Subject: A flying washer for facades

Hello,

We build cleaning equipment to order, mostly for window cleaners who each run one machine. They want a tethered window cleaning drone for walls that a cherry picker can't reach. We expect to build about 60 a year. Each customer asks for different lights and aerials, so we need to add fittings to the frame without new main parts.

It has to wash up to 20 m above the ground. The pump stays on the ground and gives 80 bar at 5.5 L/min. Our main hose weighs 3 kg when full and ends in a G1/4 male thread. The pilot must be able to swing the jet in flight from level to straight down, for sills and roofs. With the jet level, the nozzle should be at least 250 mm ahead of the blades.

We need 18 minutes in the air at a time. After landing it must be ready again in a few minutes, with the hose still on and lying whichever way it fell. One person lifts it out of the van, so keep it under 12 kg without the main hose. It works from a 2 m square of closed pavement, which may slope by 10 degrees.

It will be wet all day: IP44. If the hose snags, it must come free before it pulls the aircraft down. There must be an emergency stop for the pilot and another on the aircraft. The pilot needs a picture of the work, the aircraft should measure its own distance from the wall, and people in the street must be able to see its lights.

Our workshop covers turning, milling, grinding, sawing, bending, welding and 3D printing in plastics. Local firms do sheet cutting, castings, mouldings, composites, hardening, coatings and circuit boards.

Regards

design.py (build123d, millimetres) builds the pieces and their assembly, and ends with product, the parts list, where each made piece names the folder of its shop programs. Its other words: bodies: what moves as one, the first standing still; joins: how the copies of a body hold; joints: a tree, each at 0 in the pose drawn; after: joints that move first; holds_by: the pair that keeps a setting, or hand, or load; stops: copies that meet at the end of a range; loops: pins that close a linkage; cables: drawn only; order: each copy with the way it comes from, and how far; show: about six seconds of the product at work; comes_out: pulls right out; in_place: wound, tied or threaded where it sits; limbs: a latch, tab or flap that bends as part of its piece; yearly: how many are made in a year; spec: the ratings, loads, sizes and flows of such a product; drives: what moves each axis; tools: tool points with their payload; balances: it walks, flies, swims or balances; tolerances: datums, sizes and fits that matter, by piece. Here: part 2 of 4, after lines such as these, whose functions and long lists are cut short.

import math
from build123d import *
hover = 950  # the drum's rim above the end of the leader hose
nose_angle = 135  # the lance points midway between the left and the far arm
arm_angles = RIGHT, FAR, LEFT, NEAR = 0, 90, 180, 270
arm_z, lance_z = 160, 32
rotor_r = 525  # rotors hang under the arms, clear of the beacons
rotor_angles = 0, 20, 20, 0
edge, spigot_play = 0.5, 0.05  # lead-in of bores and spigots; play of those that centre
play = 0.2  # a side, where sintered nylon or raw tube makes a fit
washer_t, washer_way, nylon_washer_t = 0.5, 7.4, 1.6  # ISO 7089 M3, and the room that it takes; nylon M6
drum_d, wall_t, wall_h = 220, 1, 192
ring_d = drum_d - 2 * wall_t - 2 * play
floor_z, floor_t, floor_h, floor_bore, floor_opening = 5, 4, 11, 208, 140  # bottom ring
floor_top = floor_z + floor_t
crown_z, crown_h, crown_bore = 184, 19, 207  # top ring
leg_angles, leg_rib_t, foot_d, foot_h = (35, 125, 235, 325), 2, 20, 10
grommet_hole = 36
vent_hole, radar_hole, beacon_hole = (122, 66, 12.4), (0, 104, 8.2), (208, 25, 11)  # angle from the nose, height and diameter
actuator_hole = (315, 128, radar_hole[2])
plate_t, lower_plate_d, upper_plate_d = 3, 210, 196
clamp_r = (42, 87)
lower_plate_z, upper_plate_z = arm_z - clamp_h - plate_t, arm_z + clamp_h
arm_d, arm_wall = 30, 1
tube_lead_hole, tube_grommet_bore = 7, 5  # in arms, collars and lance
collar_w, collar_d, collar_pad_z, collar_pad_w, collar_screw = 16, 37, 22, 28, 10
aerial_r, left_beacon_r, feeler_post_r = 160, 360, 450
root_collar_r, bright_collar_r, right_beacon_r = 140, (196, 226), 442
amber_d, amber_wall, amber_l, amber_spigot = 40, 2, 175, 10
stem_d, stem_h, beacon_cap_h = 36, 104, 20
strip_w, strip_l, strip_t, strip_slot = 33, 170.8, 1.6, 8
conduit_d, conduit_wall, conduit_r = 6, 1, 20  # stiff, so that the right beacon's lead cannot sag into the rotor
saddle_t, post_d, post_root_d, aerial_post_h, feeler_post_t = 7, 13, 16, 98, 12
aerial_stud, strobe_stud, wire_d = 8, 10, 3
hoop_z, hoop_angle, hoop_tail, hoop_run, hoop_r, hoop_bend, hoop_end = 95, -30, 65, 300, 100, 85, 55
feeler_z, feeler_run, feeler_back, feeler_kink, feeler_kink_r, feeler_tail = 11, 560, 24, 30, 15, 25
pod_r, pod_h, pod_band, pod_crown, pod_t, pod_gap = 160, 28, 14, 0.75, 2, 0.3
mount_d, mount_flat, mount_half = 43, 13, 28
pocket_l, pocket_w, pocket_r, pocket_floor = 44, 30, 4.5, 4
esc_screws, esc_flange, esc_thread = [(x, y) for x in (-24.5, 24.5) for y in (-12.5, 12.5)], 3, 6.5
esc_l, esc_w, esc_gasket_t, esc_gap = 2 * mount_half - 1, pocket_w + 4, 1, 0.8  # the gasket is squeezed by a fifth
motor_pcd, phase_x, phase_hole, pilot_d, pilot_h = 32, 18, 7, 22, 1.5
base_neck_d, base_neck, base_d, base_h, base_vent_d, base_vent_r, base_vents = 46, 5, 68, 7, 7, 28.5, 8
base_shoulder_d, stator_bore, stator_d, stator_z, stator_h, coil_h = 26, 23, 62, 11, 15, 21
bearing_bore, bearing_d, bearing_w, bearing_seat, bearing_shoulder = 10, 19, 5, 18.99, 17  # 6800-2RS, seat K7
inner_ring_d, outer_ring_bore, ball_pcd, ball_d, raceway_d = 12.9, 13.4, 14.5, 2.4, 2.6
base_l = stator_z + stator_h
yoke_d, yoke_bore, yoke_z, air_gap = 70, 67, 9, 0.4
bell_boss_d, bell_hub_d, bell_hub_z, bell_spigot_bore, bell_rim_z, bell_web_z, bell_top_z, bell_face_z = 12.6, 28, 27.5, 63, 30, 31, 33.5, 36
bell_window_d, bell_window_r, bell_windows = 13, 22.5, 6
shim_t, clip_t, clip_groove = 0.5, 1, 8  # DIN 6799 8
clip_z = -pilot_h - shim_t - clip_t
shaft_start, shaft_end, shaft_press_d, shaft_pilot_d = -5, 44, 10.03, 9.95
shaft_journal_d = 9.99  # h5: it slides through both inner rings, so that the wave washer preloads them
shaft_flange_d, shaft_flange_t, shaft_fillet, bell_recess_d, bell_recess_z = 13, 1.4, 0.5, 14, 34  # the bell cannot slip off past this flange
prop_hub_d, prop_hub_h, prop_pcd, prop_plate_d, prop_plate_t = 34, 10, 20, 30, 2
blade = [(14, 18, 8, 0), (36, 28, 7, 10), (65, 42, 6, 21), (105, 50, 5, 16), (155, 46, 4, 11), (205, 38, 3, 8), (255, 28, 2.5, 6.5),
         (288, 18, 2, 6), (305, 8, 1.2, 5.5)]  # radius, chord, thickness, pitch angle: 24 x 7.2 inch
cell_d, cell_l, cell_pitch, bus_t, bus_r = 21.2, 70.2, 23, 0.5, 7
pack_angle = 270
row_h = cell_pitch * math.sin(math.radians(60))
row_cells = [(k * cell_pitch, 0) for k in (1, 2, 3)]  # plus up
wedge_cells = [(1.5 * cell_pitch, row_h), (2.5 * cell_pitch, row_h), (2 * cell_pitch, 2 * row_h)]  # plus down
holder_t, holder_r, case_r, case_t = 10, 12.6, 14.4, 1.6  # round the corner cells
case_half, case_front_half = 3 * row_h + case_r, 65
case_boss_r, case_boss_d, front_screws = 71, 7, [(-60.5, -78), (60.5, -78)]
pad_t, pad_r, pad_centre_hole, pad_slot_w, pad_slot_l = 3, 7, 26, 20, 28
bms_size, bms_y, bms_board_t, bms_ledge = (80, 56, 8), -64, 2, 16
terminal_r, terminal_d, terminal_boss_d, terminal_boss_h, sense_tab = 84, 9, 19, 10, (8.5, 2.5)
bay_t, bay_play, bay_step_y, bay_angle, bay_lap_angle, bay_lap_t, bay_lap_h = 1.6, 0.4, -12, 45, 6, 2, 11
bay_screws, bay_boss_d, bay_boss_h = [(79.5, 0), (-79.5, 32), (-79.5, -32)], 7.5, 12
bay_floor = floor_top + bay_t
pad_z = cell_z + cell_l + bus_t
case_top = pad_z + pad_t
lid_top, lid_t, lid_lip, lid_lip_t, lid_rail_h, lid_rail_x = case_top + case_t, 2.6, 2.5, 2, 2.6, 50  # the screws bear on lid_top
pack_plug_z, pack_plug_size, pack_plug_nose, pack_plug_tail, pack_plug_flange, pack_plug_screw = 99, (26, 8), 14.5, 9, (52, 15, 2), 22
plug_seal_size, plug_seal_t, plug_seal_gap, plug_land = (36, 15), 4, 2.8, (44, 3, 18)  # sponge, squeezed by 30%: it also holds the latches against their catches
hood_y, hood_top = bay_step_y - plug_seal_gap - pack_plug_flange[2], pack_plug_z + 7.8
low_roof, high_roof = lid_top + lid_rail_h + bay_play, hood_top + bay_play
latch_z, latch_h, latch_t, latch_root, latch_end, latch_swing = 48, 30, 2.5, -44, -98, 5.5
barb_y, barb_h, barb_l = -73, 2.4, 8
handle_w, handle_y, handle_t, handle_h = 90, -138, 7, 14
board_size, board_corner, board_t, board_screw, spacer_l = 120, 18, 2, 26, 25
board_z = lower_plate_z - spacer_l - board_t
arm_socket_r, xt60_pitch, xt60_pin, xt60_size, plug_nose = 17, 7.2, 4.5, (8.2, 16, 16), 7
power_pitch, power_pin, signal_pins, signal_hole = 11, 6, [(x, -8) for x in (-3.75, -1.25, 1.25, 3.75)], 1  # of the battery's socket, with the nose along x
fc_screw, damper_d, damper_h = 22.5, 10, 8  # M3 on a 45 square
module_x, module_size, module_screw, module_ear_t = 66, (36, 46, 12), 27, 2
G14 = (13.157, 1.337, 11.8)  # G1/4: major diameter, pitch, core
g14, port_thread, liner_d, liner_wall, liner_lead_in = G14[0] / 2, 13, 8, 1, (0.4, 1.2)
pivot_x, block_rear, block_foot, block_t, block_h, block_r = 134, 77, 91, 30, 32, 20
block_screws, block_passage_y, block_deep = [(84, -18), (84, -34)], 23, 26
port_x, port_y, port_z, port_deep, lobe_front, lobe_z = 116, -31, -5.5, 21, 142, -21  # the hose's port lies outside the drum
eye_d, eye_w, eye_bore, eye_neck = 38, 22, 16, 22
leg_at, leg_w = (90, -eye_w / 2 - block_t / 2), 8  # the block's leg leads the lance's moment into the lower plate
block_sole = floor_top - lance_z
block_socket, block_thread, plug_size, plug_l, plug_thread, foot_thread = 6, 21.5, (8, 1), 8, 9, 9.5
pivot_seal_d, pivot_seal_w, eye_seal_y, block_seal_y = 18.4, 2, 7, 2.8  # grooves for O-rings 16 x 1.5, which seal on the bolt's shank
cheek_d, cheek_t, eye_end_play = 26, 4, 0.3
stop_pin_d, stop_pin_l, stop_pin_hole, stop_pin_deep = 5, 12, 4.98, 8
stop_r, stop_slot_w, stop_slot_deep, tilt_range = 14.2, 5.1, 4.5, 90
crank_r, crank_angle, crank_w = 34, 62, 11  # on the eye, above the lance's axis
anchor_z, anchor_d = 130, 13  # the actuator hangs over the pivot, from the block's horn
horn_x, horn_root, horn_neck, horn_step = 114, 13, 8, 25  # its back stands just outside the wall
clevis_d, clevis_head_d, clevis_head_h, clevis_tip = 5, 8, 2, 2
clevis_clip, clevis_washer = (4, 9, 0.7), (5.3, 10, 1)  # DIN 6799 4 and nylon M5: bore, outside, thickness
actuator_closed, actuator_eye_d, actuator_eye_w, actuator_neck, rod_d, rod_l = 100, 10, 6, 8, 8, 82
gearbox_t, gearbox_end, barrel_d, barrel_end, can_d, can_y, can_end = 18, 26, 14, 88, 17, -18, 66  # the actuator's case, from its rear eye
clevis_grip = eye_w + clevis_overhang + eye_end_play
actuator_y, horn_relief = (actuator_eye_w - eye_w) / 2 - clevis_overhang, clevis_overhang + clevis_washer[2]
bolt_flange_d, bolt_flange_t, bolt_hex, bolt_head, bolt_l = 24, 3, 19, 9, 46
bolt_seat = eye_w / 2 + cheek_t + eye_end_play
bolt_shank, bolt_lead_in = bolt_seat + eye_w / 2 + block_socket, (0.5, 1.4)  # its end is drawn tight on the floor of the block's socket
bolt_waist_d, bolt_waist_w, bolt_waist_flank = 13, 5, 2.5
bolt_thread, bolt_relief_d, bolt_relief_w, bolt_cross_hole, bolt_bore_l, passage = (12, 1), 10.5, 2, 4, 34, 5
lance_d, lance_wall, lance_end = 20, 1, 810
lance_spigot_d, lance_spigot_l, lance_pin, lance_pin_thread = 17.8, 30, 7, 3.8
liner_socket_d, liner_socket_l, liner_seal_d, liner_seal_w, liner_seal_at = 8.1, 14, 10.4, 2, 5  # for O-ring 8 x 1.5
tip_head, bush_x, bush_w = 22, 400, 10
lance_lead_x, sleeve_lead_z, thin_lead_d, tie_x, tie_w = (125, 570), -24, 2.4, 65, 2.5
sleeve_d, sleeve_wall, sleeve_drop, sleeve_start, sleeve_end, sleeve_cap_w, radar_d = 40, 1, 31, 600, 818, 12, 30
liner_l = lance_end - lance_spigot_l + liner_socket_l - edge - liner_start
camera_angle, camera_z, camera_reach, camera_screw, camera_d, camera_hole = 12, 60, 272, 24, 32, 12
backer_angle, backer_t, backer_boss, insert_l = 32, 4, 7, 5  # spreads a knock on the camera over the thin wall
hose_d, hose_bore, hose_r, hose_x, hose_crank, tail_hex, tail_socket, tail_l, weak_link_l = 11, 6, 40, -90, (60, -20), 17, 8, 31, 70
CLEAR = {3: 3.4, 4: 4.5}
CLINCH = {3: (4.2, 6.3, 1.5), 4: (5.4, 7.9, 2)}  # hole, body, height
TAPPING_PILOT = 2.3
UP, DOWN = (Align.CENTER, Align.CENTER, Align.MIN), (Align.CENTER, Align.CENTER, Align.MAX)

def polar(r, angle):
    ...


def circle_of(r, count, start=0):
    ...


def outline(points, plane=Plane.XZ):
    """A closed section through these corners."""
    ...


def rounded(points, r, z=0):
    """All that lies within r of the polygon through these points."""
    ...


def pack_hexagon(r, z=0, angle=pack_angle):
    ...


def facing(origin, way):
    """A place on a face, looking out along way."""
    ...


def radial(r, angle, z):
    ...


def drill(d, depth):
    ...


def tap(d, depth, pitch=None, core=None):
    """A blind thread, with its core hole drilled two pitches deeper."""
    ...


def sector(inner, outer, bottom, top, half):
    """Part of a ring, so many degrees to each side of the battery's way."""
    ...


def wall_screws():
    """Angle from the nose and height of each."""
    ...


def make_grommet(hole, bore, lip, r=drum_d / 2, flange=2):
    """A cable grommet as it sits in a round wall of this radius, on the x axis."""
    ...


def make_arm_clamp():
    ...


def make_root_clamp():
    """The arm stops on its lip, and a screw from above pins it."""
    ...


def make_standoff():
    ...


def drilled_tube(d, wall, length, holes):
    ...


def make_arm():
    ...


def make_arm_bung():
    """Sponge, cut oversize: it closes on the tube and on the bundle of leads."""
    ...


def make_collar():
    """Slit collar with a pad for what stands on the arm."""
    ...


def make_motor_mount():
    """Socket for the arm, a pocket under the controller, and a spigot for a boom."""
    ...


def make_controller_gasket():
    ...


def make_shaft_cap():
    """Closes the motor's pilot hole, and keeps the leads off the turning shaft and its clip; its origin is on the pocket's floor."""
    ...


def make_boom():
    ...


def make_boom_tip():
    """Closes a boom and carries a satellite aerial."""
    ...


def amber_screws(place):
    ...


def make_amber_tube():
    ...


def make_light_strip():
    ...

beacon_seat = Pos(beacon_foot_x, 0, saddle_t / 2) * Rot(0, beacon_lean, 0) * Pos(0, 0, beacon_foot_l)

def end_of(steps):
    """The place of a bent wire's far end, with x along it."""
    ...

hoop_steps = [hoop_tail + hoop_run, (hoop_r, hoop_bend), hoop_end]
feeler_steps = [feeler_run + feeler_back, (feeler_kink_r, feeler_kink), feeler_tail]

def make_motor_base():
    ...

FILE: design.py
def make_bell():
    bore, hub, spigot = bearing_bore / 2, bell_hub_d / 2, yoke_bore / 2 - 0.05
    with BuildPart() as bell:
        revolve(outline([(bore, base_l), (bell_boss_d / 2, base_l), (bell_boss_d / 2, bell_hub_z), (hub, bell_hub_z), (hub, bell_web_z),
                         (bell_spigot_bore / 2, bell_web_z), (bell_spigot_bore / 2, bell_hub_z), (spigot - edge, bell_hub_z),
                         (spigot, bell_hub_z + edge), (spigot, bell_rim_z), (yoke_d / 2, bell_rim_z), (yoke_d / 2, bell_top_z - 1),
                         (yoke_d / 2 - 1, bell_top_z), (hub, bell_top_z), (hub, bell_face_z),
                         (bell_recess_d / 2, bell_face_z), (bell_recess_d / 2, bell_recess_z), (bore + edge, bell_recess_z), (bore, bell_recess_z - edge)]),
                         Axis.Z)
        with PolarLocations(prop_pcd / 2, 4, 45):
            Hole(1.5, bell_face_z)  # M3
        with PolarLocations(bell_window_r, bell_windows):
            Hole(bell_window_d / 2, bell_face_z)
    return bell.part


def make_shaft():
    r, press, pilot = shaft_journal_d / 2, shaft_press_d / 2, shaft_pilot_d / 2
    groove, flange, flange_top = clip_z - 0.05, shaft_flange_d / 2, bell_recess_z + shaft_flange_t
    with BuildPart() as shaft:
        revolve(outline([(0, shaft_start), (r - 0.3, shaft_start), (r, shaft_start + 0.3), (r, groove), (clip_groove / 2, groove),
                         (clip_groove / 2, clip_z + clip_t), (r, clip_z + clip_t), (r, base_l), (press, base_l),
                         (press, bell_recess_z), (flange, bell_recess_z), (flange, flange_top), (pilot, flange_top),
                         (pilot, shaft_end - edge), (pilot - edge, shaft_end), (0, shaft_end)]), Axis.Z)
        roots = shaft.edges().filter_by(GeomType.CIRCLE).filter_by_position(Axis.Z, bell_recess_z, flange_top).filter_by(lambda e: e.radius < r + edge)
        fillet(roots, shaft_fillet)
    return shaft.part


def make_propeller_plate():
    with BuildPart() as plate:
        Cylinder(prop_plate_d / 2, prop_plate_t, align=UP)
        with PolarLocations(prop_pcd / 2, 4, 45):
            Hole(CLEAR[3] / 2)
    return plate.part


def make_stator():
    """24 wound teeth."""
    with BuildPart() as stator:
        with BuildSketch(Plane.XY.offset(stator_z)):
            Circle(stator_d / 2)
            Circle(stator_d / 2 - 1.2, mode=Mode.SUBTRACT)
            with PolarLocations(stator_d / 2, 24, 7.5):
                Rectangle(4, 1.6, mode=Mode.SUBTRACT)
            with PolarLocations(24.5, 24):
                Rectangle(11.4, 2.6)
            Circle(19.5)
            Circle(stator_bore / 2, mode=Mode.SUBTRACT)
        extrude(amount=stator_h)
        with Locations((0, 0, stator_z + stator_h / 2)):
            with PolarLocations(24.7, 24):
                Box(9, 5, coil_h)
    return stator.part


def make_magnet_ring():
    """Steel yoke with 28 magnets."""
    with BuildPart() as ring:
        with BuildSketch(Plane.XY.offset(stator_z - edge)):
            Circle(yoke_bore / 2 + 0.5)
            Circle(stator_d / 2 + air_gap, mode=Mode.SUBTRACT)
            with PolarLocations(yoke_bore / 2 - 1, 28):
                Rectangle(4, 1.4, mode=Mode.SUBTRACT)
        extrude(amount=stator_h + 2 * edge)
        revolve(outline([(yoke_bore / 2, yoke_z), (yoke_d / 2, yoke_z), (yoke_d / 2, bell_rim_z), (yoke_bore / 2, bell_rim_z)]), Axis.Z)
    return ring.part


def make_propeller(hand):
    """hand 1 turns anticlockwise seen from above, when it hangs under its motor."""
    foil = [(0.5, 0), (0.25, -0.45), (-0.1, -0.62), (-0.38, -0.4), (-0.5, 0.05), (-0.35, 0.38), (0, 0.32), (0.3, 0.2)]
    with BuildPart() as propeller:
        Cylinder(prop_hub_d / 2, prop_hub_h, align=UP)
        for turn in (0, 180):
            sections = []
            for r, chord, thick, angle in blade:
                plane = Plane(Rot(0, 0, turn) * Pos(r, 0, prop_hub_h / 2) * Rot(hand * angle, 0, 0) * Plane.YZ.location)
                with BuildSketch(plane) as section:
                    with BuildLine():
                        Spline(*[(hand * u * chord, v * thick * 0.9) for u, v in foil], periodic=True)
                    make_face()
                sections.append(section.sketch.face())
            loft(sections)
        Hole(bearing_bore / 2)
        with PolarLocations(prop_pcd / 2, 4, 45):
            Hole(1.6)
    return propeller.part


def make_motor_controller():
    with BuildPart() as esc:
        with BuildSketch():
            RectangleRounded(esc_l, esc_w, 3)
        extrude(amount=esc_flange)
        with BuildSketch():
            RectangleRounded(41, pocket_w + 2, 4)
        extrude(amount=14)
        with Locations((0, 0, 14)):
            with GridLocations(1, 4.4, 1, 6):
                Box(41, 2.6, 4, align=DOWN, mode=Mode.SUBTRACT)
        with Locations(*esc_screws):
            Hole(1.6)
    return esc.part


# ---------------------------------------------------------------- battery

deck_screws = circle_of(case_boss_r, 6)[:4]
terminals = [(side * row_h, -terminal_r) for side in (1, -1)]  # plus, minus


def cell_places(cells):
    return [Vector(*cell).rotate(Axis.Z, 60 * k) for k in range(6) for cell in cells]


def make_cell():
    r = cell_d / 2
    with BuildPart() as cell:
        revolve(outline([(0, 0), (r, 0), (r, cell_l - 0.8), (4.5, cell_l - 0.8), (4.5, cell_l), (0, cell_l)]), Axis.Z)
    return cell.part


def make_cell_holder():
    with BuildPart() as holder:
        extrude(pack_hexagon(holder_r, angle=0), amount=holder_t, dir=(0, 0, 1))
        with Locations((0, 0), *cell_places(row_cells + wedge_cells)):
            Hole(cell_d / 2 + play)
        with Locations(*[Vector(screw).rotate(Axis.Z, -pack_angle) for screw in deck_screws]):
            Hole(case_boss_d / 2 + 0.3)
    return holder.part


def make_bus_plate():
    """Joins three cells in a row to the three beside them; its tab takes a sense wire."""
    with BuildPart() as plate:
        extrude(rounded([row_cells[0], row_cells[2], wedge_cells[2]], bus_r), amount=bus_t, dir=(0, 0, 1))
        with BuildSketch():
            SlotArc(Edge.make_line(sense_tab, row_cells[0]), 3.5)
        extrude(amount=bus_t)
    return plate.part


def terminal_tab(cell):
    """Leads from this cell, clear of the pack's block, to a screw terminal."""
    with BuildSketch() as tab:
        SlotArc(Edge.make_line(cell, (terminal_r, row_h)), 2 * bus_r - 1)
        with Locations((terminal_r, row_h)):
            Circle(CLEAR[4] / 2, mode=Mode.SUBTRACT)
    extrude(tab.sketch, amount=bus_t)


def make_minus_plate():
    with BuildPart() as plate:
        extrude(rounded(wedge_cells, bus_r), amount=bus_t, dir=(0, 0, 1))
        terminal_tab(wedge_cells[1])
    return plate.part


def make_plus_plate():
    with BuildPart() as plate:
        with BuildSketch():
            SlotCenterPoint(row_cells[1], row_cells[2], 2 * bus_r)
        extrude(amount=bus_t)
        terminal_tab(row_cells[2])
    return plate.part


def make_battery_pad():
    """Insulates the plates; the sense wires lie in its slot."""
    with BuildPart() as pad:
        extrude(pack_hexagon(pad_r, angle=0), amount=pad_t, dir=(0, 0, 1))
        with BuildSketch():
            Circle(pad_centre_hole / 2)
            RectangleRounded(pad_slot_l, pad_slot_w, 3, align=(Align.MIN, Align.CENTER))
        extrude(amount=pad_t, mode=Mode.SUBTRACT)
    return pad.part


def pack_plan(inset, z, rear=drum_d / 2):
    """The hexagon round the cells, and a front that lies flush with the drum; no further back than rear."""
    with BuildSketch(Plane.XY.offset(z)) as plan:
        Rectangle(2 * (case_front_half - inset), drum_d, align=(Align.CENTER, Align.MAX))
        Circle(drum_d / 2 - inset, mode=Mode.INTERSECT)
        add(pack_hexagon(case_r - inset))
        with Locations((0, rear - inset)):
            Rectangle(drum_d, 2 * drum_d, align=(Align.CENTER, Align.MAX), mode=Mode.INTERSECT)
    return plan.sketch


def raised(sketch, height, mode=Mode.ADD):
    extrude(sketch, amount=height, dir=(0, 0, 1), mode=mode)


def make_battery_case():
    """With a handle, and a springy latch on each side: both are pinched inward to free the pack."""
    floor, cell_top, inside = bay_floor + case_t, pad_z - bus_t, case_half - latch_t
    latch = [(inside, latch_root + 8), (case_half - 1, latch_root + 8), (case_half, latch_root), (case_half, barb_y + barb_l), (case_half + barb_h, barb_y + 1),
             (case_half + barb_h, barb_y), (case_half, barb_y), (case_half, latch_end + 10), (case_half + 4, latch_end + 2), (case_half + 4, latch_end), (inside, latch_end)]
    with BuildPart() as case:
        raised(pack_plan(0, bay_floor), case_top - bay_floor)
        chamfer(case.edges().group_by(Axis.Z)[0], 0.8)
        for side in (-1, 1):
            raised(outline([(side * x, y) for x, y in latch], Plane.XY.offset(latch_z - latch_h / 2)), latch_h)
        with BuildSketch(Plane.XY.offset(latch_z - handle_h / 2)):
            RectangleRounded(handle_w, -2 * handle_y, 2 * handle_t)
            RectangleRounded(handle_w - 2 * handle_t, -2 * (handle_y + handle_t), handle_t, mode=Mode.SUBTRACT)
            Rectangle(handle_w, -handle_y, align=(Align.CENTER, Align.MAX), mode=Mode.INTERSECT)
        extrude(amount=handle_h)
        with BuildPart(mode=Mode.SUBTRACT):
            raised(pack_plan(case_t, floor), case_top - floor)
            raised(pack_hexagon(case_r, floor), cell_top - floor, Mode.SUBTRACT)  # a wall parts the cells from the front
            with Locations(*[(x, y, cell_top) for x, y in terminals]):
                drill(terminal_boss_d, terminal_boss_h)
            raised(pack_hexagon(case_r - case_t, floor), cell_top - floor)
            with Locations(*[(x, y, case_top) for x, y in deck_screws + front_screws]):
                drill(case_boss_d, case_top - floor)
        with Locations(*[(x, y, case_top) for x, y in deck_screws + front_screws]):
            drill(TAPPING_PILOT, 10)
        with Locations(*[(x, y, cell_top) for x, y in terminals]):
            drill(CLEAR[4], terminal_boss_h)
        with BuildSketch(Plane.XY.offset(cell_top)):  # pockets for M4 nuts
            with Locations(*terminals):
                RegularPolygon(3.5 + play, 6, major_radius=False)
        extrude(amount=-3.2, mode=Mode.SUBTRACT)
    return case.part


def make_battery_lid():
    """A low deck with two rails, which passes under the socket, and a hood over the protection board."""
    ledge = case_t + play + lid_lip_t
    with BuildPart() as lid:
        raised(pack_plan(0, case_top, hood_y), hood_top - case_top)
        chamfer(lid.edges().group_by(Axis.Z)[-1].filter_by(GeomType.LINE).sort_by(Axis.Y)[-1], 0.8)
        raised(pack_plan(0, case_top), lid_t)
        with BuildPart():
            raised(pack_plan(case_t + play, case_top - lid_lip), lid_lip)
            raised(pack_plan(ledge, case_top - lid_lip), lid_lip, Mode.SUBTRACT)
            with Locations(*[(x, y, case_top) for x, y in deck_screws + front_screws]):
                drill(case_boss_d + 1, lid_lip)
        with Locations(*[(side * lid_rail_x, hood_y, lid_top) for side in (-1, 1)]):
            Box(2, case_boss_r - 2, lid_rail_h, align=(Align.CENTER, Align.MIN, Align.MIN))
        with BuildPart(mode=Mode.SUBTRACT):
            raised(pack_plan(case_t, lid_top, hood_y), hood_top - case_t - lid_top)
            raised(pack_plan(ledge, case_top, hood_y), case_t)
            with Locations(*[(x, y, hood_top) for x, y in front_screws]):
                drill(9, hood_top - case_top)
            with Locations(*plug_screws(hood_y)):
                drill(case_boss_d, 10)
        with Locations(*[(x, y, hood_top) for x, y in deck_screws + front_screws]):
            drill(6, hood_top - lid_top)
        with Locations(*[(x, y, lid_top) for x, y in deck_screws + front_screws]):
            drill(3.2, case_t)
        with Locations(*plug_screws(hood_y)):
            drill(TAPPING_PILOT, 8.5)
        plug_window(hood_y)
    return lid.part


def plug_screws(y):
    return [facing((side * pack_plug_screw, y, pack_plug_z), (0, 1, 0)) for side in (-1, 1)]


def plug_window(y):
    with Locations((0, y, pack_plug_z)):
        Box(pack_plug_size[0] + 2, 4 * bay_t, pack_plug_size[1] + 2, mode=Mode.SUBTRACT)


def bay_plan(grown, z, rear=drum_d / 2):
    """The room that the pack sweeps, and so much more."""
    corners = circle_of(3 * cell_pitch, 6, 30)[:3]
    with BuildSketch(Plane.XY.offset(z)) as plan:
        add(rounded([*corners, (-3 * row_h, -drum_d), (3 * row_h, -drum_d)], case_r + bay_play + grown))
        with Locations((0, rear + grown)):
            Rectangle(drum_d, 2 * drum_d, align=(Align.CENTER, Align.MAX), mode=Mode.INTERSECT)
    return plan.sketch


def make_battery_bay():
    """A pocket that is open only to the outside: it guides the pack, and keeps spray out of the drum."""
    r, half, catch = ring_d / 2, case_half + bay_play, barb_y - play
    with BuildPart() as bay:
        raised(bay_plan(bay_t, floor_top), low_roof + bay_t - floor_top)
        raised(bay_plan(bay_t, floor_top, bay_step_y), high_roof + bay_t - floor_top)
        add(sector(r - bay_lap_t, r, floor_z + floor_h + play, high_roof + bay_lap_h, bay_angle + bay_lap_angle))
        with Locations((0, bay_step_y, pack_plug_z)):  # stiff land for the plug's seal
            Box(*plug_land, align=(Align.CENTER, Align.MIN, Align.CENTER))
        with Locations((0, barb_y, latch_z)):
            Box(2 * (half + barb_h + bay_t), 2 * (barb_l + 3), latch_h + 5)
        with Locations(*[(x, y, floor_top) for x, y in bay_screws]):
            Cylinder(bay_boss_d / 2, bay_boss_h, align=UP)
        with Locations((0, 0, floor_top)):  # pilot in the ring's opening
            Cylinder(floor_opening / 2 - play, 2, align=DOWN)
            drill(floor_opening - 4, 2)
        Cylinder(r, 2 * wall_h, mode=Mode.INTERSECT)
        raised(bay_plan(0, bay_floor), low_roof - bay_floor, Mode.SUBTRACT)
        raised(bay_plan(0, bay_floor, bay_step_y), high_roof - bay_floor, Mode.SUBTRACT)
        mouth = [(side * x, y) for side in (1, -1) for x, y in [(half, catch - 2), (half + 1.5, catch - 6), (half + 1.5, -r)][::side]]
        raised(outline(mouth, Plane.XY.offset(bay_floor)), high_roof - bay_floor, Mode.SUBTRACT)
        with Locations((0, catch, latch_z)):
            Box(2 * (half + barb_h), barb_l + 1, latch_h + 2, align=(Align.CENTER, Align.MIN, Align.CENTER), mode=Mode.SUBTRACT)
        with Locations(*[facing((x, y, floor_top), (0, 0, -1)) for x, y in bay_screws]):
            drill(TAPPING_PILOT, bay_boss_h - 2)
        plug_window(bay_step_y)
    return bay.part


def make_protection_board():
    """Its two terminals are copper bushes through its front ledge."""
    with BuildPart() as bms:
        with Locations((0, bms_y)):
            Box(*bms_size[:2], bms_board_t, align=UP)
            with Locations((0, bms_ledge / 2)):
                Box(bms_size[0], bms_size[1] - bms_ledge, bms_size[2], align=UP)
        with Locations(*terminals):
            Cylinder(terminal_d / 2, pad_t, align=DOWN)
            Hole(CLEAR[4] / 2)
    return bms.part


def make_battery_plug():
    """Points along z from the back of its flange."""
    with BuildPart() as plug:
        Box(*pack_plug_size, pack_plug_flange[2] + pack_plug_nose, align=UP)
        chamfer(plug.edges().group_by(Axis.Z)[-1], 1.5)
        Box(*pack_plug_flange, align=UP)
        Box(*pack_plug_size, pack_plug_tail, align=DOWN)
        with GridLocations(2 * pack_plug_screw, 1, 2, 1):
            Hole(1.6)
    return plug.part


def make_plug_seal():
    with BuildPart() as seal:
        with BuildSketch():
            RectangleRounded(*plug_seal_size, 2)
            Rectangle(*pack_plug_size, mode=Mode.SUBTRACT)
        extrude(amount=plug_seal_t)
    return seal.part


def make_battery_socket():
    """Hangs under the board, with its mouth behind the window of the bay."""
    mouth, z, (width, height) = bay_step_y + plug_land[1] + play, pack_plug_z - board_z, pack_plug_size
    deep = hood_y + pack_plug_flange[2] + pack_plug_nose + 0.6 - mouth
    with BuildPart() as socket:
        with Locations((0, mouth, z - height / 2 - 2)):
            Box(width + 4, deep + 8, height + 8, align=(Align.CENTER, Align.MIN, Align.MIN))
        with Locations((0, mouth, 0)):
            Box(2 * power_pitch, deep + 6, -z / 2, align=(Align.CENTER, Align.MIN, Align.MAX))
        with Locations((0, mouth, z)):
            Box(width + 0.1, deep, height + 0.1, align=(Align.CENTER, Align.MIN, Align.CENTER), mode=Mode.SUBTRACT)
        chamfer(socket.faces().sort_by(Axis.Y)[0].inner_wires()[0].edges(), 1)
        with GridLocations(power_pitch, 1, 2, 1):
            Cylinder(power_pin / 2, board_t + 1, align=UP)
        with Locations(*signal_pins):
            Cylinder(signal_hole / 2 - 0.1, board_t + 1, align=UP)
    return socket.part


# ---------------------------------------------------------------- electronics

def make_distribution_board():
    with BuildPart() as board:
        with BuildSketch() as plan:
            Rectangle(board_size, board_size)
            fillet(plan.vertices(), board_corner)
        extrude(amount=board_t)
        with GridLocations(2 * board_screw, 2 * board_screw, 2, 2):
            Hole(1.6)
        with Locations(Rot(0, 0, nose_angle)):
            with GridLocations(power_pitch, 1, 2, 1):
                Hole(power_pin / 2 + 0.1)
            with Locations(*signal_pins):
                Hole(signal_hole / 2)
        with PolarLocations(arm_socket_r, 4):
            with GridLocations(1, xt60_pitch, 1, 2):
                Hole(xt60_pin / 2)
    return board.part


def keyed(size, inset, z=0):
    """Outline of an XT plug: two corners of one end are cut off, so that it goes in one way only."""
    with BuildSketch(Plane.XY.offset(z)) as sketch:
        Rectangle(size[0] - 2 * inset, size[1] - 2 * inset)
        chamfer(sketch.vertices().group_by(Axis.X if size[0] > size[1] else Axis.Y)[0], 2)
    return sketch.sketch


def make_socket(size, pins, pin_d):
    with BuildPart() as socket:
        extrude(keyed(size, 0), amount=size[2])
        extrude(keyed(size, 1, size[2]), amount=-plug_nose, mode=Mode.SUBTRACT)
        with Locations(*pins):
            Cylinder(pin_d / 2, board_t + 1, align=DOWN)
    return socket.part


def make_plug(size, length):
    """Its origin lies on the socket's mouth."""
    with BuildPart() as plug:
        extrude(keyed(size, 0), amount=length)
        extrude(keyed(size, 0.98), amount=-plug_nose)
    return plug.part


def make_spacer():
    with BuildPart() as spacer:
        with BuildSketch():
            RegularPolygon(2.75, 6, major_radius=False)
        extrude(amount=spacer_l)
        Hole(1.5)
    return spacer.part


def make_damper():
    with BuildPart() as damper:
        revolve(outline([(0, -5), (1.5, -5), (1.5, 0), (damper_d / 2, 0), (damper_d / 2, 2), (damper_d / 2 - 1, damper_h / 2), (damper_d / 2, damper_h - 2),
                         (damper_d / 2, damper_h), (1.5, damper_h), (1.5, damper_h - 5), (0, damper_h - 5)]), Axis.Z)
    return damper.part


def make_flight_controller():
    with BuildPart() as controller:
        with BuildSketch():
            RectangleRounded(2 * fc_screw + 9, 2 * fc_screw + 9, 4)
        extrude(amount=2)
        with BuildSketch():
            RectangleRounded(2 * fc_screw + 9, 2 * fc_screw - 9, 4)
        extrude(amount=17)
        chamfer(controller.edges().group_by(Axis.Z)[-1], 1.5)
        with GridLocations(2 * fc_screw, 2 * fc_screw, 2, 2):
            Hole(1.6)
    return controller.part


def make_module(fins):
    with BuildPart() as module:
        with BuildSketch():
            RectangleRounded(*module_size[:2], 3)
        extrude(amount=module_size[2])
        if fins:
            with Locations((0, 0, module_size[2])):
                with GridLocations(1, 5, 1, fins):
                    Box(module_size[0], 2.5, 3, align=DOWN, mode=Mode.SUBTRACT)
        with BuildSketch():
            SlotCenterToCenter(2 * module_screw, 9, rotation=90)
        extrude(amount=module_ear_t)
        with Locations((0, module_screw), (0, -module_screw)):
            Hole(1.6)
    return module.part


def make_stop_switch():
    with BuildPart() as switch:
        revolve(outline([(0, -3), (3, -3), (3, 5), (1.4, 5), (1.65, 13.5), (1, 14.7), (0, 14.7)]), Axis.Z)
        with Locations((0, 0, -3)):
            Box(13, 8, 10, align=DOWN)
        with Locations((-4.5, 0, -13), (4.5, 0, -13)):
            Box(1, 0.8, 5.1, align=DOWN)
    return switch.part


def make_gooseneck_aerial():
    with BuildPart() as aerial:
        with BuildLine(Plane.XZ) as path:
            FilletPolyline((0, 10), (0, 90), (22, 262), (72, 376), radius=350)
        with BuildSketch(Plane.XY.offset(10)):
            Circle(3)
        sweep(path=path.line)
        revolve(outline([(0, -9), (3, -9), (3, 0), (7, 0), (7, 14), (4, 24), (0, 24)]), Axis.Z)
    return aerial.part


def revolved(points, axis=Axis.Z):
    """A bought part that is round."""
    with BuildPart() as part:
        revolve(outline(points), axis)
    return part.part


def make_box(size):
    with BuildPart() as box:
        Box(*size, align=UP)
        chamfer(box.edges().group_by(Axis.Z)[-1], 1)
    return box.part


# ---------------------------------------------------------------- water path and lance

def block_profile():
    """The foot stands on the bottom ring's floor, the beam lies on its rim, and the leg reaches the lower plate.
    Outside the drum, a lobe below takes the hose and a horn above the actuator."""
    rear, foot, half, top = block_rear - pivot_x, block_foot - pivot_x, block_h / 2, lower_plate_z - lance_z
    back, front = (leg_at[0] + s * leg_w / 2 - pivot_x for s in (-1, 1))
    port, lobe, low = port_x - pivot_x, lobe_front - pivot_x, lobe_z - lance_z
    horn, chin, crest = horn_x - pivot_x, anchor_z - anchor_d / 2, anchor_z + anchor_d / 2
    with BuildSketch(Plane.XZ) as side:
        Polygon((rear, block_sole), (foot, block_sole), (foot, -half), (port, -half), (port, low), (lobe - 2, low), (lobe, low + 2), (lobe, 0),
                (horn + horn_root, 0), (horn + horn_neck, chin), (0, chin), (0, crest), (horn, crest), (horn, half),
                (front, half), (front, top), (back, top), (back, half), (rear, half / 2), align=None)
        Circle(block_r)
        with Locations((0, anchor_z)):
            Circle(anchor_d / 2)
        fillet([v for v in side.vertices() if abs(abs(v.Y) - half) < 0.01 or v.Y > top and v.X < -anchor_d / 2
                or abs(math.hypot(v.X, v.Y) - block_r) < 0.01 and abs(v.Y) > 1], 4.5)
    return side.sketch


def seal_groove(y):
    """For an O-ring on the pivot bolt's shank."""
    with Locations(facing((0, y + pivot_seal_w / 2, 0), (0, 1, 0))):
        drill(pivot_seal_d, pivot_seal_w)


def pivot_lead_in(y, side):
    with Locations(facing((0, y, 0), (0, side, 0))):
        Cone(eye_bore / 2, eye_bore / 2 + edge, edge, align=DOWN, mode=Mode.SUBTRACT)


port_face = facing((port_x - pivot_x, port_y + eye_w / 2, port_z - lance_z), (-1, 0, 0))
plug_face = facing((0, -block_passage_y, lobe_z - lance_z), (0, 0, -1))


def make_pivot_block():
    """Its origin is where the pivot's axis meets the face that the eye bears on."""
    with BuildPart() as block:
        extrude(block_profile(), amount=block_t)
        with Locations(facing((0, 0, 0), (0, 1, 0))):
            drill(eye_bore, block_socket)
            drill(bolt_thread[0], block_thread)
            drill(bolt_thread[0] - bolt_thread[1], block_deep)
        seal_groove(-block_seal_y)
        pivot_lead_in(0, 1)
        with Locations(port_face):
            drill(G14[0], port_thread)
            drill(G14[2], port_deep)
        with Locations(plug_face):
            tap(plug_size[0], plug_thread, plug_size[1])
            drill(passage, lance_z - lobe_z)
        with Locations(*[facing((0, 0, s * stop_r), (0, 1, 0)) for s in (-1, 1)]):
            drill(stop_pin_hole, stop_pin_deep)
        with Locations((0, 0, horn_step)):  # room for the actuator's eye
            Box(2 * (pivot_x - horn_x + 1), horn_relief, anchor_z, align=(Align.CENTER, Align.MAX, Align.MIN), mode=Mode.SUBTRACT)
        with Locations(facing((0, 0, anchor_z), (0, 1, 0))):
            drill(clevis_d, block_t)  # 5 H7
        with Locations(*[facing((x - pivot_x, y + eye_w / 2, block_sole), (0, 0, -1)) for x, y in block_screws],
                       (leg_at[0] - pivot_x, -block_t / 2, lower_plate_z - lance_z)):
            tap(4, foot_thread)
    return block.part


def make_cheek():
    """Thrust washer between the eye and the pivot bolt's head."""
    with BuildPart() as cheek:
        Cylinder(cheek_d / 2, cheek_t, align=UP)
        Hole(eye_bore / 2 + play)
    return cheek.part


def make_pivot_bolt():
    """Hollow shoulder bolt: water goes in at its tip and out at its waist. It points down z from the face under its head."""
    shank, waist, thread = (eye_bore - spigot_play) / 2, bolt_waist_d / 2, bolt_thread[0] / 2
    above, below, relief = bolt_waist_w / 2 - bolt_seat, -bolt_waist_w / 2 - bolt_seat, bolt_shank + bolt_relief_w
    with BuildPart() as bolt:
        revolve(outline([(0, bolt_flange_t), (bolt_flange_d / 2, bolt_flange_t), (bolt_flange_d / 2, 0), (shank, 0),
                         (shank, above + bolt_waist_flank), (waist, above), (waist, below), (shank, below - bolt_waist_flank),
                         (shank, bolt_lead_in[1] - bolt_shank), (shank - bolt_lead_in[0], -bolt_shank),
                         (bolt_relief_d / 2, -bolt_shank), (bolt_relief_d / 2, -relief), (thread, -relief),
                         (thread, 0.7 - bolt_l), (thread - 0.7, -bolt_l), (0, -bolt_l)]), Axis.Z)
        with BuildSketch():
            RegularPolygon(bolt_hex / 2, 6, major_radius=False)
        extrude(amount=bolt_head)
        with Locations(facing((0, 0, -bolt_l), (0, 0, -1))):
            drill(passage, bolt_bore_l)
        with Locations(radial(shank, 0, -bolt_seat)):
            drill(bolt_cross_hole, eye_bore)
    return bolt.part


def liner_socket(mouth, way):
    """Bore for the liner, with the groove for its O-ring; way points out of the mouth along x."""
    r, groove = liner_socket_d / 2, liner_seal_d / 2
    section = [(0, 0), (0, r + edge), (edge, r), (liner_seal_at, r), (liner_seal_at, groove), (liner_seal_at + liner_seal_w, groove),
               (liner_seal_at + liner_seal_w, r), (liner_socket_l, r), (liner_socket_l, 0)]
    revolve(outline([(mouth - way * x, y) for x, y in section]), Axis.X, mode=Mode.SUBTRACT)


def lance_pin_hole(x):
    with Locations((x, 0, lance_spigot_d / 2)):
        tap(3, lance_pin_thread)


def stop_slots():
    with BuildSketch(Plane.XZ.offset(eye_w / 2)) as slots:
        for start in (90, 270):
            SlotArc(Edge.make_circle(stop_r, start_angle=start, end_angle=start + tilt_range), stop_slot_w)
    return slots.sketch


def crank_at(tilt=0):
    """The crank's pin, ahead of the pivot and above it."""
    return polar(crank_r, crank_angle - tilt)


def stroke_at(tilt):
    """How far the actuator's rod has come out, from where the lance is level."""
    return math.dist(crank_at(tilt), (0, anchor_z)) - actuator_l


crank_x, crank_z = crank_at()
actuator_l, actuator_lean = math.hypot(crank_x, anchor_z - crank_z), math.degrees(math.atan2(crank_x, anchor_z - crank_z))


def eye_profile(length=eye_neck):
    """The disc, its crank, and a neck that reaches so far from the pivot."""
    with BuildSketch(Plane.XZ) as side:
        Rectangle(length, lance_d, align=(Align.MIN, Align.CENTER))
        SlotArc(Edge.make_line((0, 0), crank_at()), crank_w)
        fillet([v for v in side.vertices() if abs(v.Y - lance_d / 2) < 0.01 and 1 < v.X < crank_x], 4.5)
        Circle(eye_d / 2)
        fillet([v for v in side.vertices() if abs(math.hypot(v.X, v.Y) - eye_d / 2) < 0.01], 4.5)
    return side.sketch

def make_lance_eye():
    """Banjo eye at the lance's root, with a crank for the actuator; its origin is on the pivot."""
    spigot, mouth = lance_spigot_d / 2, eye_neck + lance_spigot_l
    with BuildPart() as eye:
        extrude(eye_profile(), amount=eye_w / 2, both=True)
        revolve(outline([(eye_neck, 0), (mouth, 0), (mouth, spigot - edge), (mouth - edge, spigot), (eye_neck, spigot)]), Axis.X)
        with Locations(facing((crank_x, eye_w / 2, crank_z), (0, 1, 0))):
            drill(clevis_d, eye_w)  # 5 H7
        with Locations(facing((0, eye_w / 2, 0), (0, 1, 0))):
            drill(eye_bore, eye_w)
        for side in (-1, 1):
            seal_groove(side * eye_seal_y)
            pivot_lead_in(side * eye_w / 2, side)
        extrude(stop_slots(), amount=stop_slot_deep, dir=(0, 1, 0), mode=Mode.SUBTRACT)
        liner_socket(mouth, 1)
        with Locations(facing((mouth, 0, 0), (1, 0, 0))):
            drill(passage, mouth - 2)
        lance_pin_hole(eye_neck + lance_pin)
    return eye.part


def make_lance_tip():
    """Its origin is the end of the lance tube; the nozzle's coupler goes into its G1/4 port."""
    r, spigot = lance_d / 2, lance_spigot_d / 2
    with BuildPart() as tip:
        revolve(outline([(-lance_spigot_l, 0), (-lance_spigot_l, spigot - edge), (edge - lance_spigot_l, spigot),
                         (0, spigot), (0, r), (tip_head - edge, r), (tip_head, r - edge), (tip_head, 0)]), Axis.X)
        liner_socket(-lance_spigot_l, -1)
        with Locations(facing((tip_head, 0, 0), (1, 0, 0))):
            tap(G14[0], port_thread, *G14[1:])
            drill(passage, tip_head + lance_spigot_l)
        lance_pin_hole(-lance_pin)
    return tip.part


lance_holes = [(lance_pin, 1, 3.2), (lance_end - eye_neck - lance_pin, 1, 3.2), (lance_lead_x[1] - eye_neck, -1, tube_lead_hole)]
lance_side_hole = facing((lance_lead_x[0] - eye_neck, lance_d / 2, 0), (0, 1, 0))


def make_lance_tube():
    """Near the root the radar's lead goes in at the side, where bending strains the tube least."""
    with BuildPart() as piece:
        add(drilled_tube(lance_d, lance_wall, lance_end - eye_neck, lance_holes))
        with Locations(lance_side_hole):
            drill(tube_lead_hole, lance_d / 4)
    return piece.part


def make_liner():
    """Both ends are tapered, to pass their O-rings."""
    r, (less, taper) = liner_d / 2, liner_lead_in
    return revolved([(0, r - liner_wall), (0, r - less), (taper, r), (liner_l - taper, r), (liner_l, r - less), (liner_l, r - liner_wall)], Axis.X)


def make_liner_bush():
    with BuildPart() as bush:
        with BuildSketch(Plane.YZ):
            Circle(lance_d / 2 - lance_wall - play)
            with PolarLocations(8, 3):
                Circle(2.9, mode=Mode.SUBTRACT)
            Circle(liner_d / 2 + play, mode=Mode.SUBTRACT)
        extrude(amount=bush_w)
    return bush.part


def make_tip_sleeve():
    return drilled_tube(sleeve_d, sleeve_wall, sleeve_end - sleeve_start, [])


def sleeve_cap(bore):
    """Ring on the lance and plug in the sleeve: the plug points along x from the origin, which lies on the lance's axis."""
    plug = sleeve_d / 2 - sleeve_wall - play
    with BuildSketch(Plane.YZ) as plate:
        Circle(lance_d / 2 + 2)
        Rectangle(lance_d - 4, sleeve_drop, align=(Align.CENTER, Align.MAX))
        with Locations((0, -sleeve_drop)):
            Circle(sleeve_d / 2)
        Circle(lance_d / 2 + play, mode=Mode.SUBTRACT)
    extrude(plate.sketch, amount=-sleeve_cap_w)
    axis = Axis((0, 0, -sleeve_drop), (1, 0, 0))
    revolve(outline([(x, r - sleeve_drop) for x, r in [(0, 0), (0, plug), (9, plug), (10, plug - 1), (10, 0)]]), axis)
    with Locations(facing((10, 0, -sleeve_drop), (1, 0, 0))):
        drill(*bore)


def make_sleeve_tail():
    with BuildPart() as tail:
        sleeve_cap((sleeve_d - 6, sleeve_cap_w + 8))
        with Locations(facing((-sleeve_cap_w, 0, sleeve_lead_z), (-1, 0, 0))):  # way for the radar's lead
            drill(3, sleeve_cap_w)
    return tail.part


def make_sleeve_nose():
    with BuildPart() as cap:
        sleeve_cap((radar_d + 2 * play, sleeve_cap_w + 10))
    return cap.part


def hexagonal(points, across, start, length):
    """A bought round fitting along z, with a hexagon for the spanner."""
    with BuildPart() as fitting:
        with BuildSketch(Plane.XY.offset(start)):
            RegularPolygon(across / 2, 6, major_radius=False)
            Circle(across / 2 - 1.5, mode=Mode.SUBTRACT)
        extrude(amount=length)
        revolve(outline(points), Axis.Z)
    return fitting.part


def make_dust_cap():
    with BuildPart() as cap:
        Cone(7, 10, 26, align=UP)
        with Locations((0, 0, 28)):
            Box(36, 10, 8)
        fillet(cap.edges().filter_by(Axis.Y).filter_by(lambda e: abs(e.center().X) > 15), 3)
        Cylinder(5.5, 20, align=UP, mode=Mode.SUBTRACT)
    return cap.part


# ---------------------------------------------------------------- bought aerials, sensors and fittings

def make_compass():
    return revolved([(0, 0), (0, 16.4), (12, 16.4), (12, 0)], Axis.X)


def make_whip_aerial():
    return revolved([(0, -12), (4, -12), (4, 0), (12, 0), (14, 4), (14, 28), (5, 38), (2.2, 50), (1.5, 480), (0, 480)])


def make_strobe():
    return revolved([(0, -10), (5, -10), (5, 0), (15, 0), (15, 16), (13, 25), (8, 32), (0, 35)])


def make_stub_aerial():
    return revolved([(0, -8), (4, -8), (4, 0), (8, 0), (7.5, 20), (4, 62), (0, 64)])


def make_camera():
    return revolved([(0, 0), (0, camera_d / 2), (28, camera_d / 2), (28, 10), (32, 9), (34, 5), (34.5, 0)], Axis.X)


def make_vent():
    return hexagonal([(3, -10), (6, -10), (6, 0), (8, 0), (8, 6), (6, 8), (0, 8), (0, 5), (3, 5)], 17, 0, 3)


def make_hose_tail():
    return hexagonal([(2.5, -11), (g14, -11), (g14, 0), (8, 0), (8, tail_l), (hose_d / 2, tail_l), (hose_d / 2, tail_socket), (2.5, tail_socket)], tail_hex, 0, 6)


def make_leader_hose():
    """One length, with no joint in it: from the pivot block under the drum's floor, over its guide and down."""
    corners = [(port_x - tail_socket, port_y, port_z), (hose_crank[0], port_y, port_z), (hose_crank[1], 0, port_z), (hose_x, 0, port_z),
               (hose_x, 0, weak_link_l - 25 - hover)]
    with BuildPart() as hose:
        with BuildLine() as path:
            FilletPolyline(*corners, radius=hose_r)
        with BuildSketch(Plane(corners[0], z_dir=(1, 0, 0))):
            Circle(hose_d / 2)
            Circle(hose_bore / 2, mode=Mode.SUBTRACT)
        sweep(path=path.line)
    return hose.part


def make_weak_link():
    return revolved([(3, 13), (g14, 13), (g14, 0), (9, 0), (10, 1), (10, 42), (8, 45), (8, weak_link_l), (hose_d / 2, weak_link_l), (hose_d / 2, 45), (3, 45)])


def make_nozzle_coupler():
    return hexagonal([(2.5, -11), (g14, -11), (g14, 0), (8, 0), (8, 8), (10, 8), (10, 24), (5.8, 24),
                      (5.8, 19), (5.3, 18), (5.3, 16), (5.8, 15), (5.8, 8), (2.5, 8)], 17, 0, 6)


def make_nozzle():
    return revolved([(2.5, -26), (5, -26), (5.8, -25), (5.8, -19), (5.2, -18), (5.2, -16), (5.8, -15),
                     (5.8, -10), (9, -10), (9, -3), (6, 0), (2, 0), (0.5, -2), (0.5, -3), (2.5, -6)])


def make_radar():
    return revolved([(-45, 0), (-45, radar_d / 2), (0, radar_d / 2), (0, 18), (3, 18), (7, 12), (9, 0)], Axis.X)


def make_foot():
    return revolved([(0, 0), (foot_d / 2, 0), (foot_d / 2 - 1.6, -foot_h), (0, -foot_h)])


def make_cable_tie():
    """Drawn tight round the radar's lead and the lance that lies under it."""
    lean, middle = math.degrees(math.asin((lance_d - thin_lead_d) / (lance_d + thin_lead_d))), -(lance_d + thin_lead_d) / 2
    with BuildPart() as tie:
        for grown, mode in ((1, Mode.ADD), (0, Mode.SUBTRACT)):
            (x0, y0), (x1, y1) = polar(thin_lead_d / 2 + grown, lean), polar(lance_d / 2 + grown, lean)
            with BuildSketch(Plane.YZ):
                Circle(thin_lead_d / 2 + grown)
                Polygon((x0, y0), (-x0, y0), (-x1, middle + y1), (x1, middle + y1), align=None)
                with Locations((0, middle)):
                    Circle(lance_d / 2 + grown)
            extrude(amount=tie_w / 2, both=True, mode=mode)
        with Locations((0, 0, -thin_lead_d / 2 - lance_d - 0.2)):
            Box(4.5, 4.5, 4, align=DOWN)
    return tie.part


def make_conduit_bush():
    r = conduit_d / 2 - conduit_wall
    return revolved([(-1, r - 0.5), (-1, conduit_d / 2), (0, conduit_d / 2), (0, r - 0.05), (6, r - 0.05), (6, r - 0.5)], Axis.X)


def make_wire_cap():
    return revolved([(-18, wire_d / 2 + 0.05), (-18, 3.5), (-4, 4.5), (1, 4.5), (4, 2), (4, 0), (0, 0), (0, wire_d / 2 + 0.05)], Axis.X)


def make_satellite_aerial():
    return revolved([(0, -8), (4, -8), (4, 0), (13.5, 0), (13.5, 46), (10, 52), (0, 52)])


def make_radar_socket():
    """M8 round socket (IEC 61076-2-104), in the wall."""
    return hexagonal([(0, -13), (3, -13), (3, -7), (4, -7), (4, 0), (5.3, 0), (5.3, 10), (4, 10), (4, 3), (0, 3)], 12, 0, 3)


def make_radar_plug():
    return revolved([(0, 4), (4, 4), (4, 10), (5, 10), (5, 26), (2.5, 35), (0, 35)])


def actuator_eye(toward):
    """The flat eye at the origin; its neck points along x, or against it."""
    with BuildSketch(Plane.XZ) as eye:
        Circle(actuator_eye_d / 2)
        with Locations((toward * actuator_neck / 2, 0)):
            Rectangle(actuator_neck, rod_d)
        Circle(clevis_d / 2 + spigot_play, mode=Mode.SUBTRACT)
    extrude(eye.sketch, amount=actuator_eye_w / 2, both=True)


def make_actuator_case():
    """Along x from its rear eye: the gearbox, then the lead screw's barrel with the motor beside it."""
    with BuildPart() as case:
        actuator_eye(1)
        with BuildSketch(Plane.YZ.offset(actuator_neck)):
            SlotCenterPoint((can_y / 2, 0), (0, 0), gearbox_t)
        extrude(amount=gearbox_end - actuator_neck)
        for y, d, end in ((0, barrel_d, barrel_end), (can_y, can_d, can_end)):
            with Locations(facing((gearbox_end, y, 0), (1, 0, 0))):
                Cylinder(d / 2, end - gearbox_end, align=UP)
        with Locations(facing((barrel_end, 0, 0), (1, 0, 0))):
            drill(rod_d + spigot_play, barrel_end + rod_l - actuator_closed)
    return case.part


def make_actuator_rod():
    with BuildPart() as rod:
        actuator_eye(-1)
        with Locations(facing((-rod_l, 0, 0), (1, 0, 0))):
            Cylinder(rod_d / 2, rod_l - actuator_neck, align=UP)
    return rod.part


# ---------------------------------------------------------------- standard parts

def make_screw(kind, d, length):
    head, high, key = {("cap", 3): (5.5, 3, 2.5), ("cap", 4): (7, 4, 3), ("button", 3): (5.7, 1.65, 2), ("button", 4): (7.6, 2.2, 2.5),
                       ("pan", 2.9): (5.5, 2.4, 2), ("plug", 8): (8, 0, 4)}[kind, d]
    with BuildPart() as screw:
        if high:
            Cylinder(head / 2, high, align=UP)
            fillet(screw.edges().sort_by(Axis.Z)[-1], 0.3 if kind == "cap" else 0.8 * min(high, head / 3))
        Cylinder(d / 2, length, align=DOWN)
        with BuildSketch(Plane.XY.offset(high)):
            RegularPolygon(key / 2, 6, major_radius=False)
        extrude(amount=-key / 2, mode=Mode.SUBTRACT)
    return screw.part


def make_nut(d, across, high):
    with BuildPart() as nut:
        with BuildSketch():
            RegularPolygon(across / 2, 6, major_radius=False)
            Circle(d / 2, mode=Mode.SUBTRACT)
        extrude(amount=high)
    return nut.part


def make_clinch_nut(d):
    hole, body, high = CLINCH[d]
    return revolved([(d / 2, -0.9), (hole / 2, -0.9), (hole / 2, 0), (body / 2, 0), (body / 2, high), (d / 2, high)])


def make_ring(bore, d, high):
    return revolved([(bore / 2, 0), (d / 2, 0), (d / 2, high), (bore / 2, high)])


def make_pin(d, length):
    r, lead = d / 2, d / 10
    return revolved([(0, 0), (r - lead, 0), (r, lead), (r, length - lead), (r - lead, length), (0, length)])


def make_clevis_pin():
    """Points down z from the face under its head."""
    r, head, groove, clip_end = (clevis_d - spigot_play) / 2, clevis_head_d / 2, clevis_clip[0] / 2, -clevis_grip - clevis_clip[2] - 0.05
    return revolved([(0, clevis_head_h), (head, clevis_head_h), (head, 0), (r, 0), (r, -clevis_grip), (groove, -clevis_grip), (groove, clip_end),
                     (r, clip_end), (r, clip_end - clevis_tip + edge), (r - edge, clip_end - clevis_tip), (0, clip_end - clevis_tip)])


def make_insert():
    return revolved([(1.5, -insert_l), (2, -insert_l), (2, 0), (1.5, 0)])


def make_o_ring(bore, cord):
    with BuildPart() as ring:
        Torus((bore + cord) / 2, cord / 2)
    return ring.part


def make_bearing_inner_ring():
    """The balls run in its groove, and hold it both ways."""
    with BuildPart() as ring:
        Cylinder(inner_ring_d / 2, bearing_w, align=UP)
        Hole(bearing_bore / 2)
        with Locations((0, 0, bearing_w / 2)):
            Torus(ball_pcd / 2, raceway_d / 2, mode=Mode.SUBTRACT)
    return ring.part


def make_bearing_outer_ring():
    """With its seals and balls."""
    with BuildPart() as ring:
        Cylinder(bearing_d / 2, bearing_w, align=UP)
        Hole(outer_ring_bore / 2)
        with Locations((0, 0, bearing_w / 2)):
            Torus(ball_pcd / 2, ball_d / 2)
    return ring.part


def make_clip(groove=clip_groove, d=16, thick=clip_t):
    mouth = [(0, -3.3), (3, -3.3), (9, -4.6), (9, 4.6), (3, 3.3), (0, 3.3)]  # of the motor's clip
    with BuildPart() as clip:
        with BuildSketch():
            Circle(d / 2)
            Circle(groove / 2, mode=Mode.SUBTRACT)
            Polygon(*[Vector(corner) * groove / clip_groove for corner in mouth], align=None, mode=Mode.SUBTRACT)
        extrude(amount=thick)
    return clip.part


# ---------------------------------------------------------------- places

FLIP, ALONG_X, SIDEWAYS = Rot(180, 0, 0), Rot(0, 90, 0), Rot(-90, 0, 0)
hub = Pos(0, 0, hover)
nose = hub * Rot(0, 0, nose_angle)
arm = {a: hub * Rot(0, 0, a) * Pos(0, 0, arm_z) for a in arm_angles}
mounts = [arm[a] * Pos(rotor_r, 0, 0) for a in arm_angles]
motors = [m * Pos(0, 0, -mount_flat) * FLIP for m in mounts]
rotors = [m * Rot(0, 0, a) for m, a in zip(motors, rotor_angles)]
root_clamps, arm_clamps = [[arm[a] * Pos(r, 0, 0) for a in arm_angles] for r in clamp_r]
dark_collars = [arm[LEFT] * Pos(r, 0, 0) for r in (aerial_r, left_beacon_r, feeler_post_r)] + [arm[RIGHT] * Pos(r, 0, 0)
        for r in (right_beacon_r, root_collar_r)]
bright_collars = [arm[RIGHT] * Pos(r, 0, 0) for r in bright_collar_r]
pads = aerial_pad, stem_pad, post_pad, foot_pad = [c * Pos(0, 0, collar_pad_z) for c in dark_collars[:4]]
beacons = [stem_pad * Pos(0, 0, stem_h), foot_pad * beacon_seat]
beacon_top = beacons[0] * Pos(0, 0, amber_l)
strips = [b * Pos(0, -strip_t / 2, amber_spigot - strip_slot + strip_l / 2) * Rot(-90, 0, -90) for b in beacons]
hoop = stem_pad * Rot(0, 0, hoop_angle) * Pos(-hoop_tail, 0, hoop_z)
feeler = beacon_top * Pos(feeler_run, 0, feeler_z) * Rot(0, 180, 0)
wire_ends = [feeler * Rot(0, 0, 180), feeler * end_of(feeler_steps), hoop * end_of(hoop_steps)]
pod = arm[NEAR] * Pos(pod_r, 0, 0)
battery = nose * Pos()
pack = battery * Rot(0, 0, pack_angle)
board = hub * Pos(0, 0, board_z)
arm_sockets = [board * Rot(0, 0, a) * Pos(arm_socket_r, 0, board_t) for a in arm_angles]
deck = nose * Pos(0, 0, upper_plate_z + plate_t)
dome = nose * Pos(0, 0, crown_z + crown_h)
floor = nose * Pos(0, 0, floor_z)
pivot = nose * Pos(pivot_x, 0, lance_z)
block = pivot * Pos(0, -eye_w / 2, 0)
actuator = pivot * Pos(0, actuator_y, anchor_z) * Rot(0, 90 - actuator_lean, 0)
rod_end = actuator * Pos(actuator_l, 0, 0)
clevises = [place * Pos(0, 0, actuator_eye_w / 2 + eye_end_play) for place in (actuator * SIDEWAYS, rod_end * SIDEWAYS * FLIP)]  # under the pins' heads
camera = nose * Rot(0, 0, camera_angle) * Pos(0, 0, camera_z)
wall_screw_places = [nose * radial(drum_d / 2, a, z) for a, z in wall_screws()]
pack_plug = battery * Pos(0, hood_y, pack_plug_z) * SIDEWAYS
saddle_screws = [place * Pos(0, s * collar_screw, saddle_t) for place in pads for s in (-1, 1)]
camera_screws = [camera * radial(drum_d / 2 + 4, 0, s * camera_screw) for s in (-1, 1)]
beacon_screws = [screw for place in beacons for screw in amber_screws(place)]
vent_way, radar_way, actuator_way, beacon_way = [nose * Rot(0, 0, a) * Pos(drum_d / 2, 0, z) for a, z, d in (vent_hole, radar_hole, actuator_hole, beacon_hole)]
square = lambda half: [(x * half, y * half) for x in (-1, 1) for y in (-1, 1)]
inside_wall = lambda across: Pos(math.sqrt((drum_d / 2 - wall_t) ** 2 - across ** 2 / 4) - drum_d / 2, 0, 0) * Rot(0, -90, 0)  # seat of a nut

if __name__ == "__main__":
    root_clamp, arm_clamp, bung, gasket, shaft_cap = make_root_clamp(), make_arm_clamp(), make_arm_bung(), make_controller_gasket(), make_shaft_cap()
    standoff, plain_arm, collar, mount = make_standoff(), make_arm(), make_collar(), make_motor_mount()
    base, bell, shaft, stator, magnet_ring, prop_plate, esc = make_motor_base(), make_bell(), make_shaft(), make_stator(), make_magnet_ring(), make_propeller_plate(), make_motor_controller()
    left_hand, right_hand, clip, shim = make_propeller(1), make_propeller(-1), make_clip(), make_ring(10.1, 12.8, shim_t)
    inner_ring, outer_ring = make_bearing_inner_ring(), make_bearing_outer_ring()
    boom, boom_cap, amber, strip = make_boom(), make_boom_tip(), make_amber_tube(), make_light_strip()
    cell, holder, bus = make_cell(), make_cell_holder(), make_bus_plate()
    arm_grommet, washer = make_grommet(grommet_hole, arm_d - 0.8, 2.5), make_ring(3.2, 7, washer_t)
    lance_grommet = make_grommet(tube_lead_hole, tube_grommet_bore, 1, lance_d / 2, 1)
    phase_sleeve = make_ring(phase_hole - 1.2, phase_hole - 0.1, pocket_floor + base_h)
    arm_socket, arm_plug = make_socket(xt60_size, [(0, s * xt60_pitch / 2) for s in (-1, 1)], xt60_pin - 0.2), make_plug(xt60_size, 8)
    spacer, damper, stop_pin, insert = make_spacer(), make_damper(), make_pin(stop_pin_d, stop_pin_l), make_insert()
    foot, wire_cap, helix = make_foot(), make_wire_cap(), make_satellite_aerial()
    pivot_seal, liner_seal = make_o_ring(eye_bore, 1.5), make_o_ring(liner_d, 1.5)
    clevis_pin, pin_clip, pin_washer, socket_nut = make_clevis_pin(), make_clip(*clevis_clip), make_ring(*clevis_washer), make_nut(8, 13, 4)
    clinch_3, clinch_4, thin_nut, nut_4 = make_clinch_nut(3), make_clinch_nut(4), make_nut(6, 10, 3.2), make_nut(4, 7, 3.2)
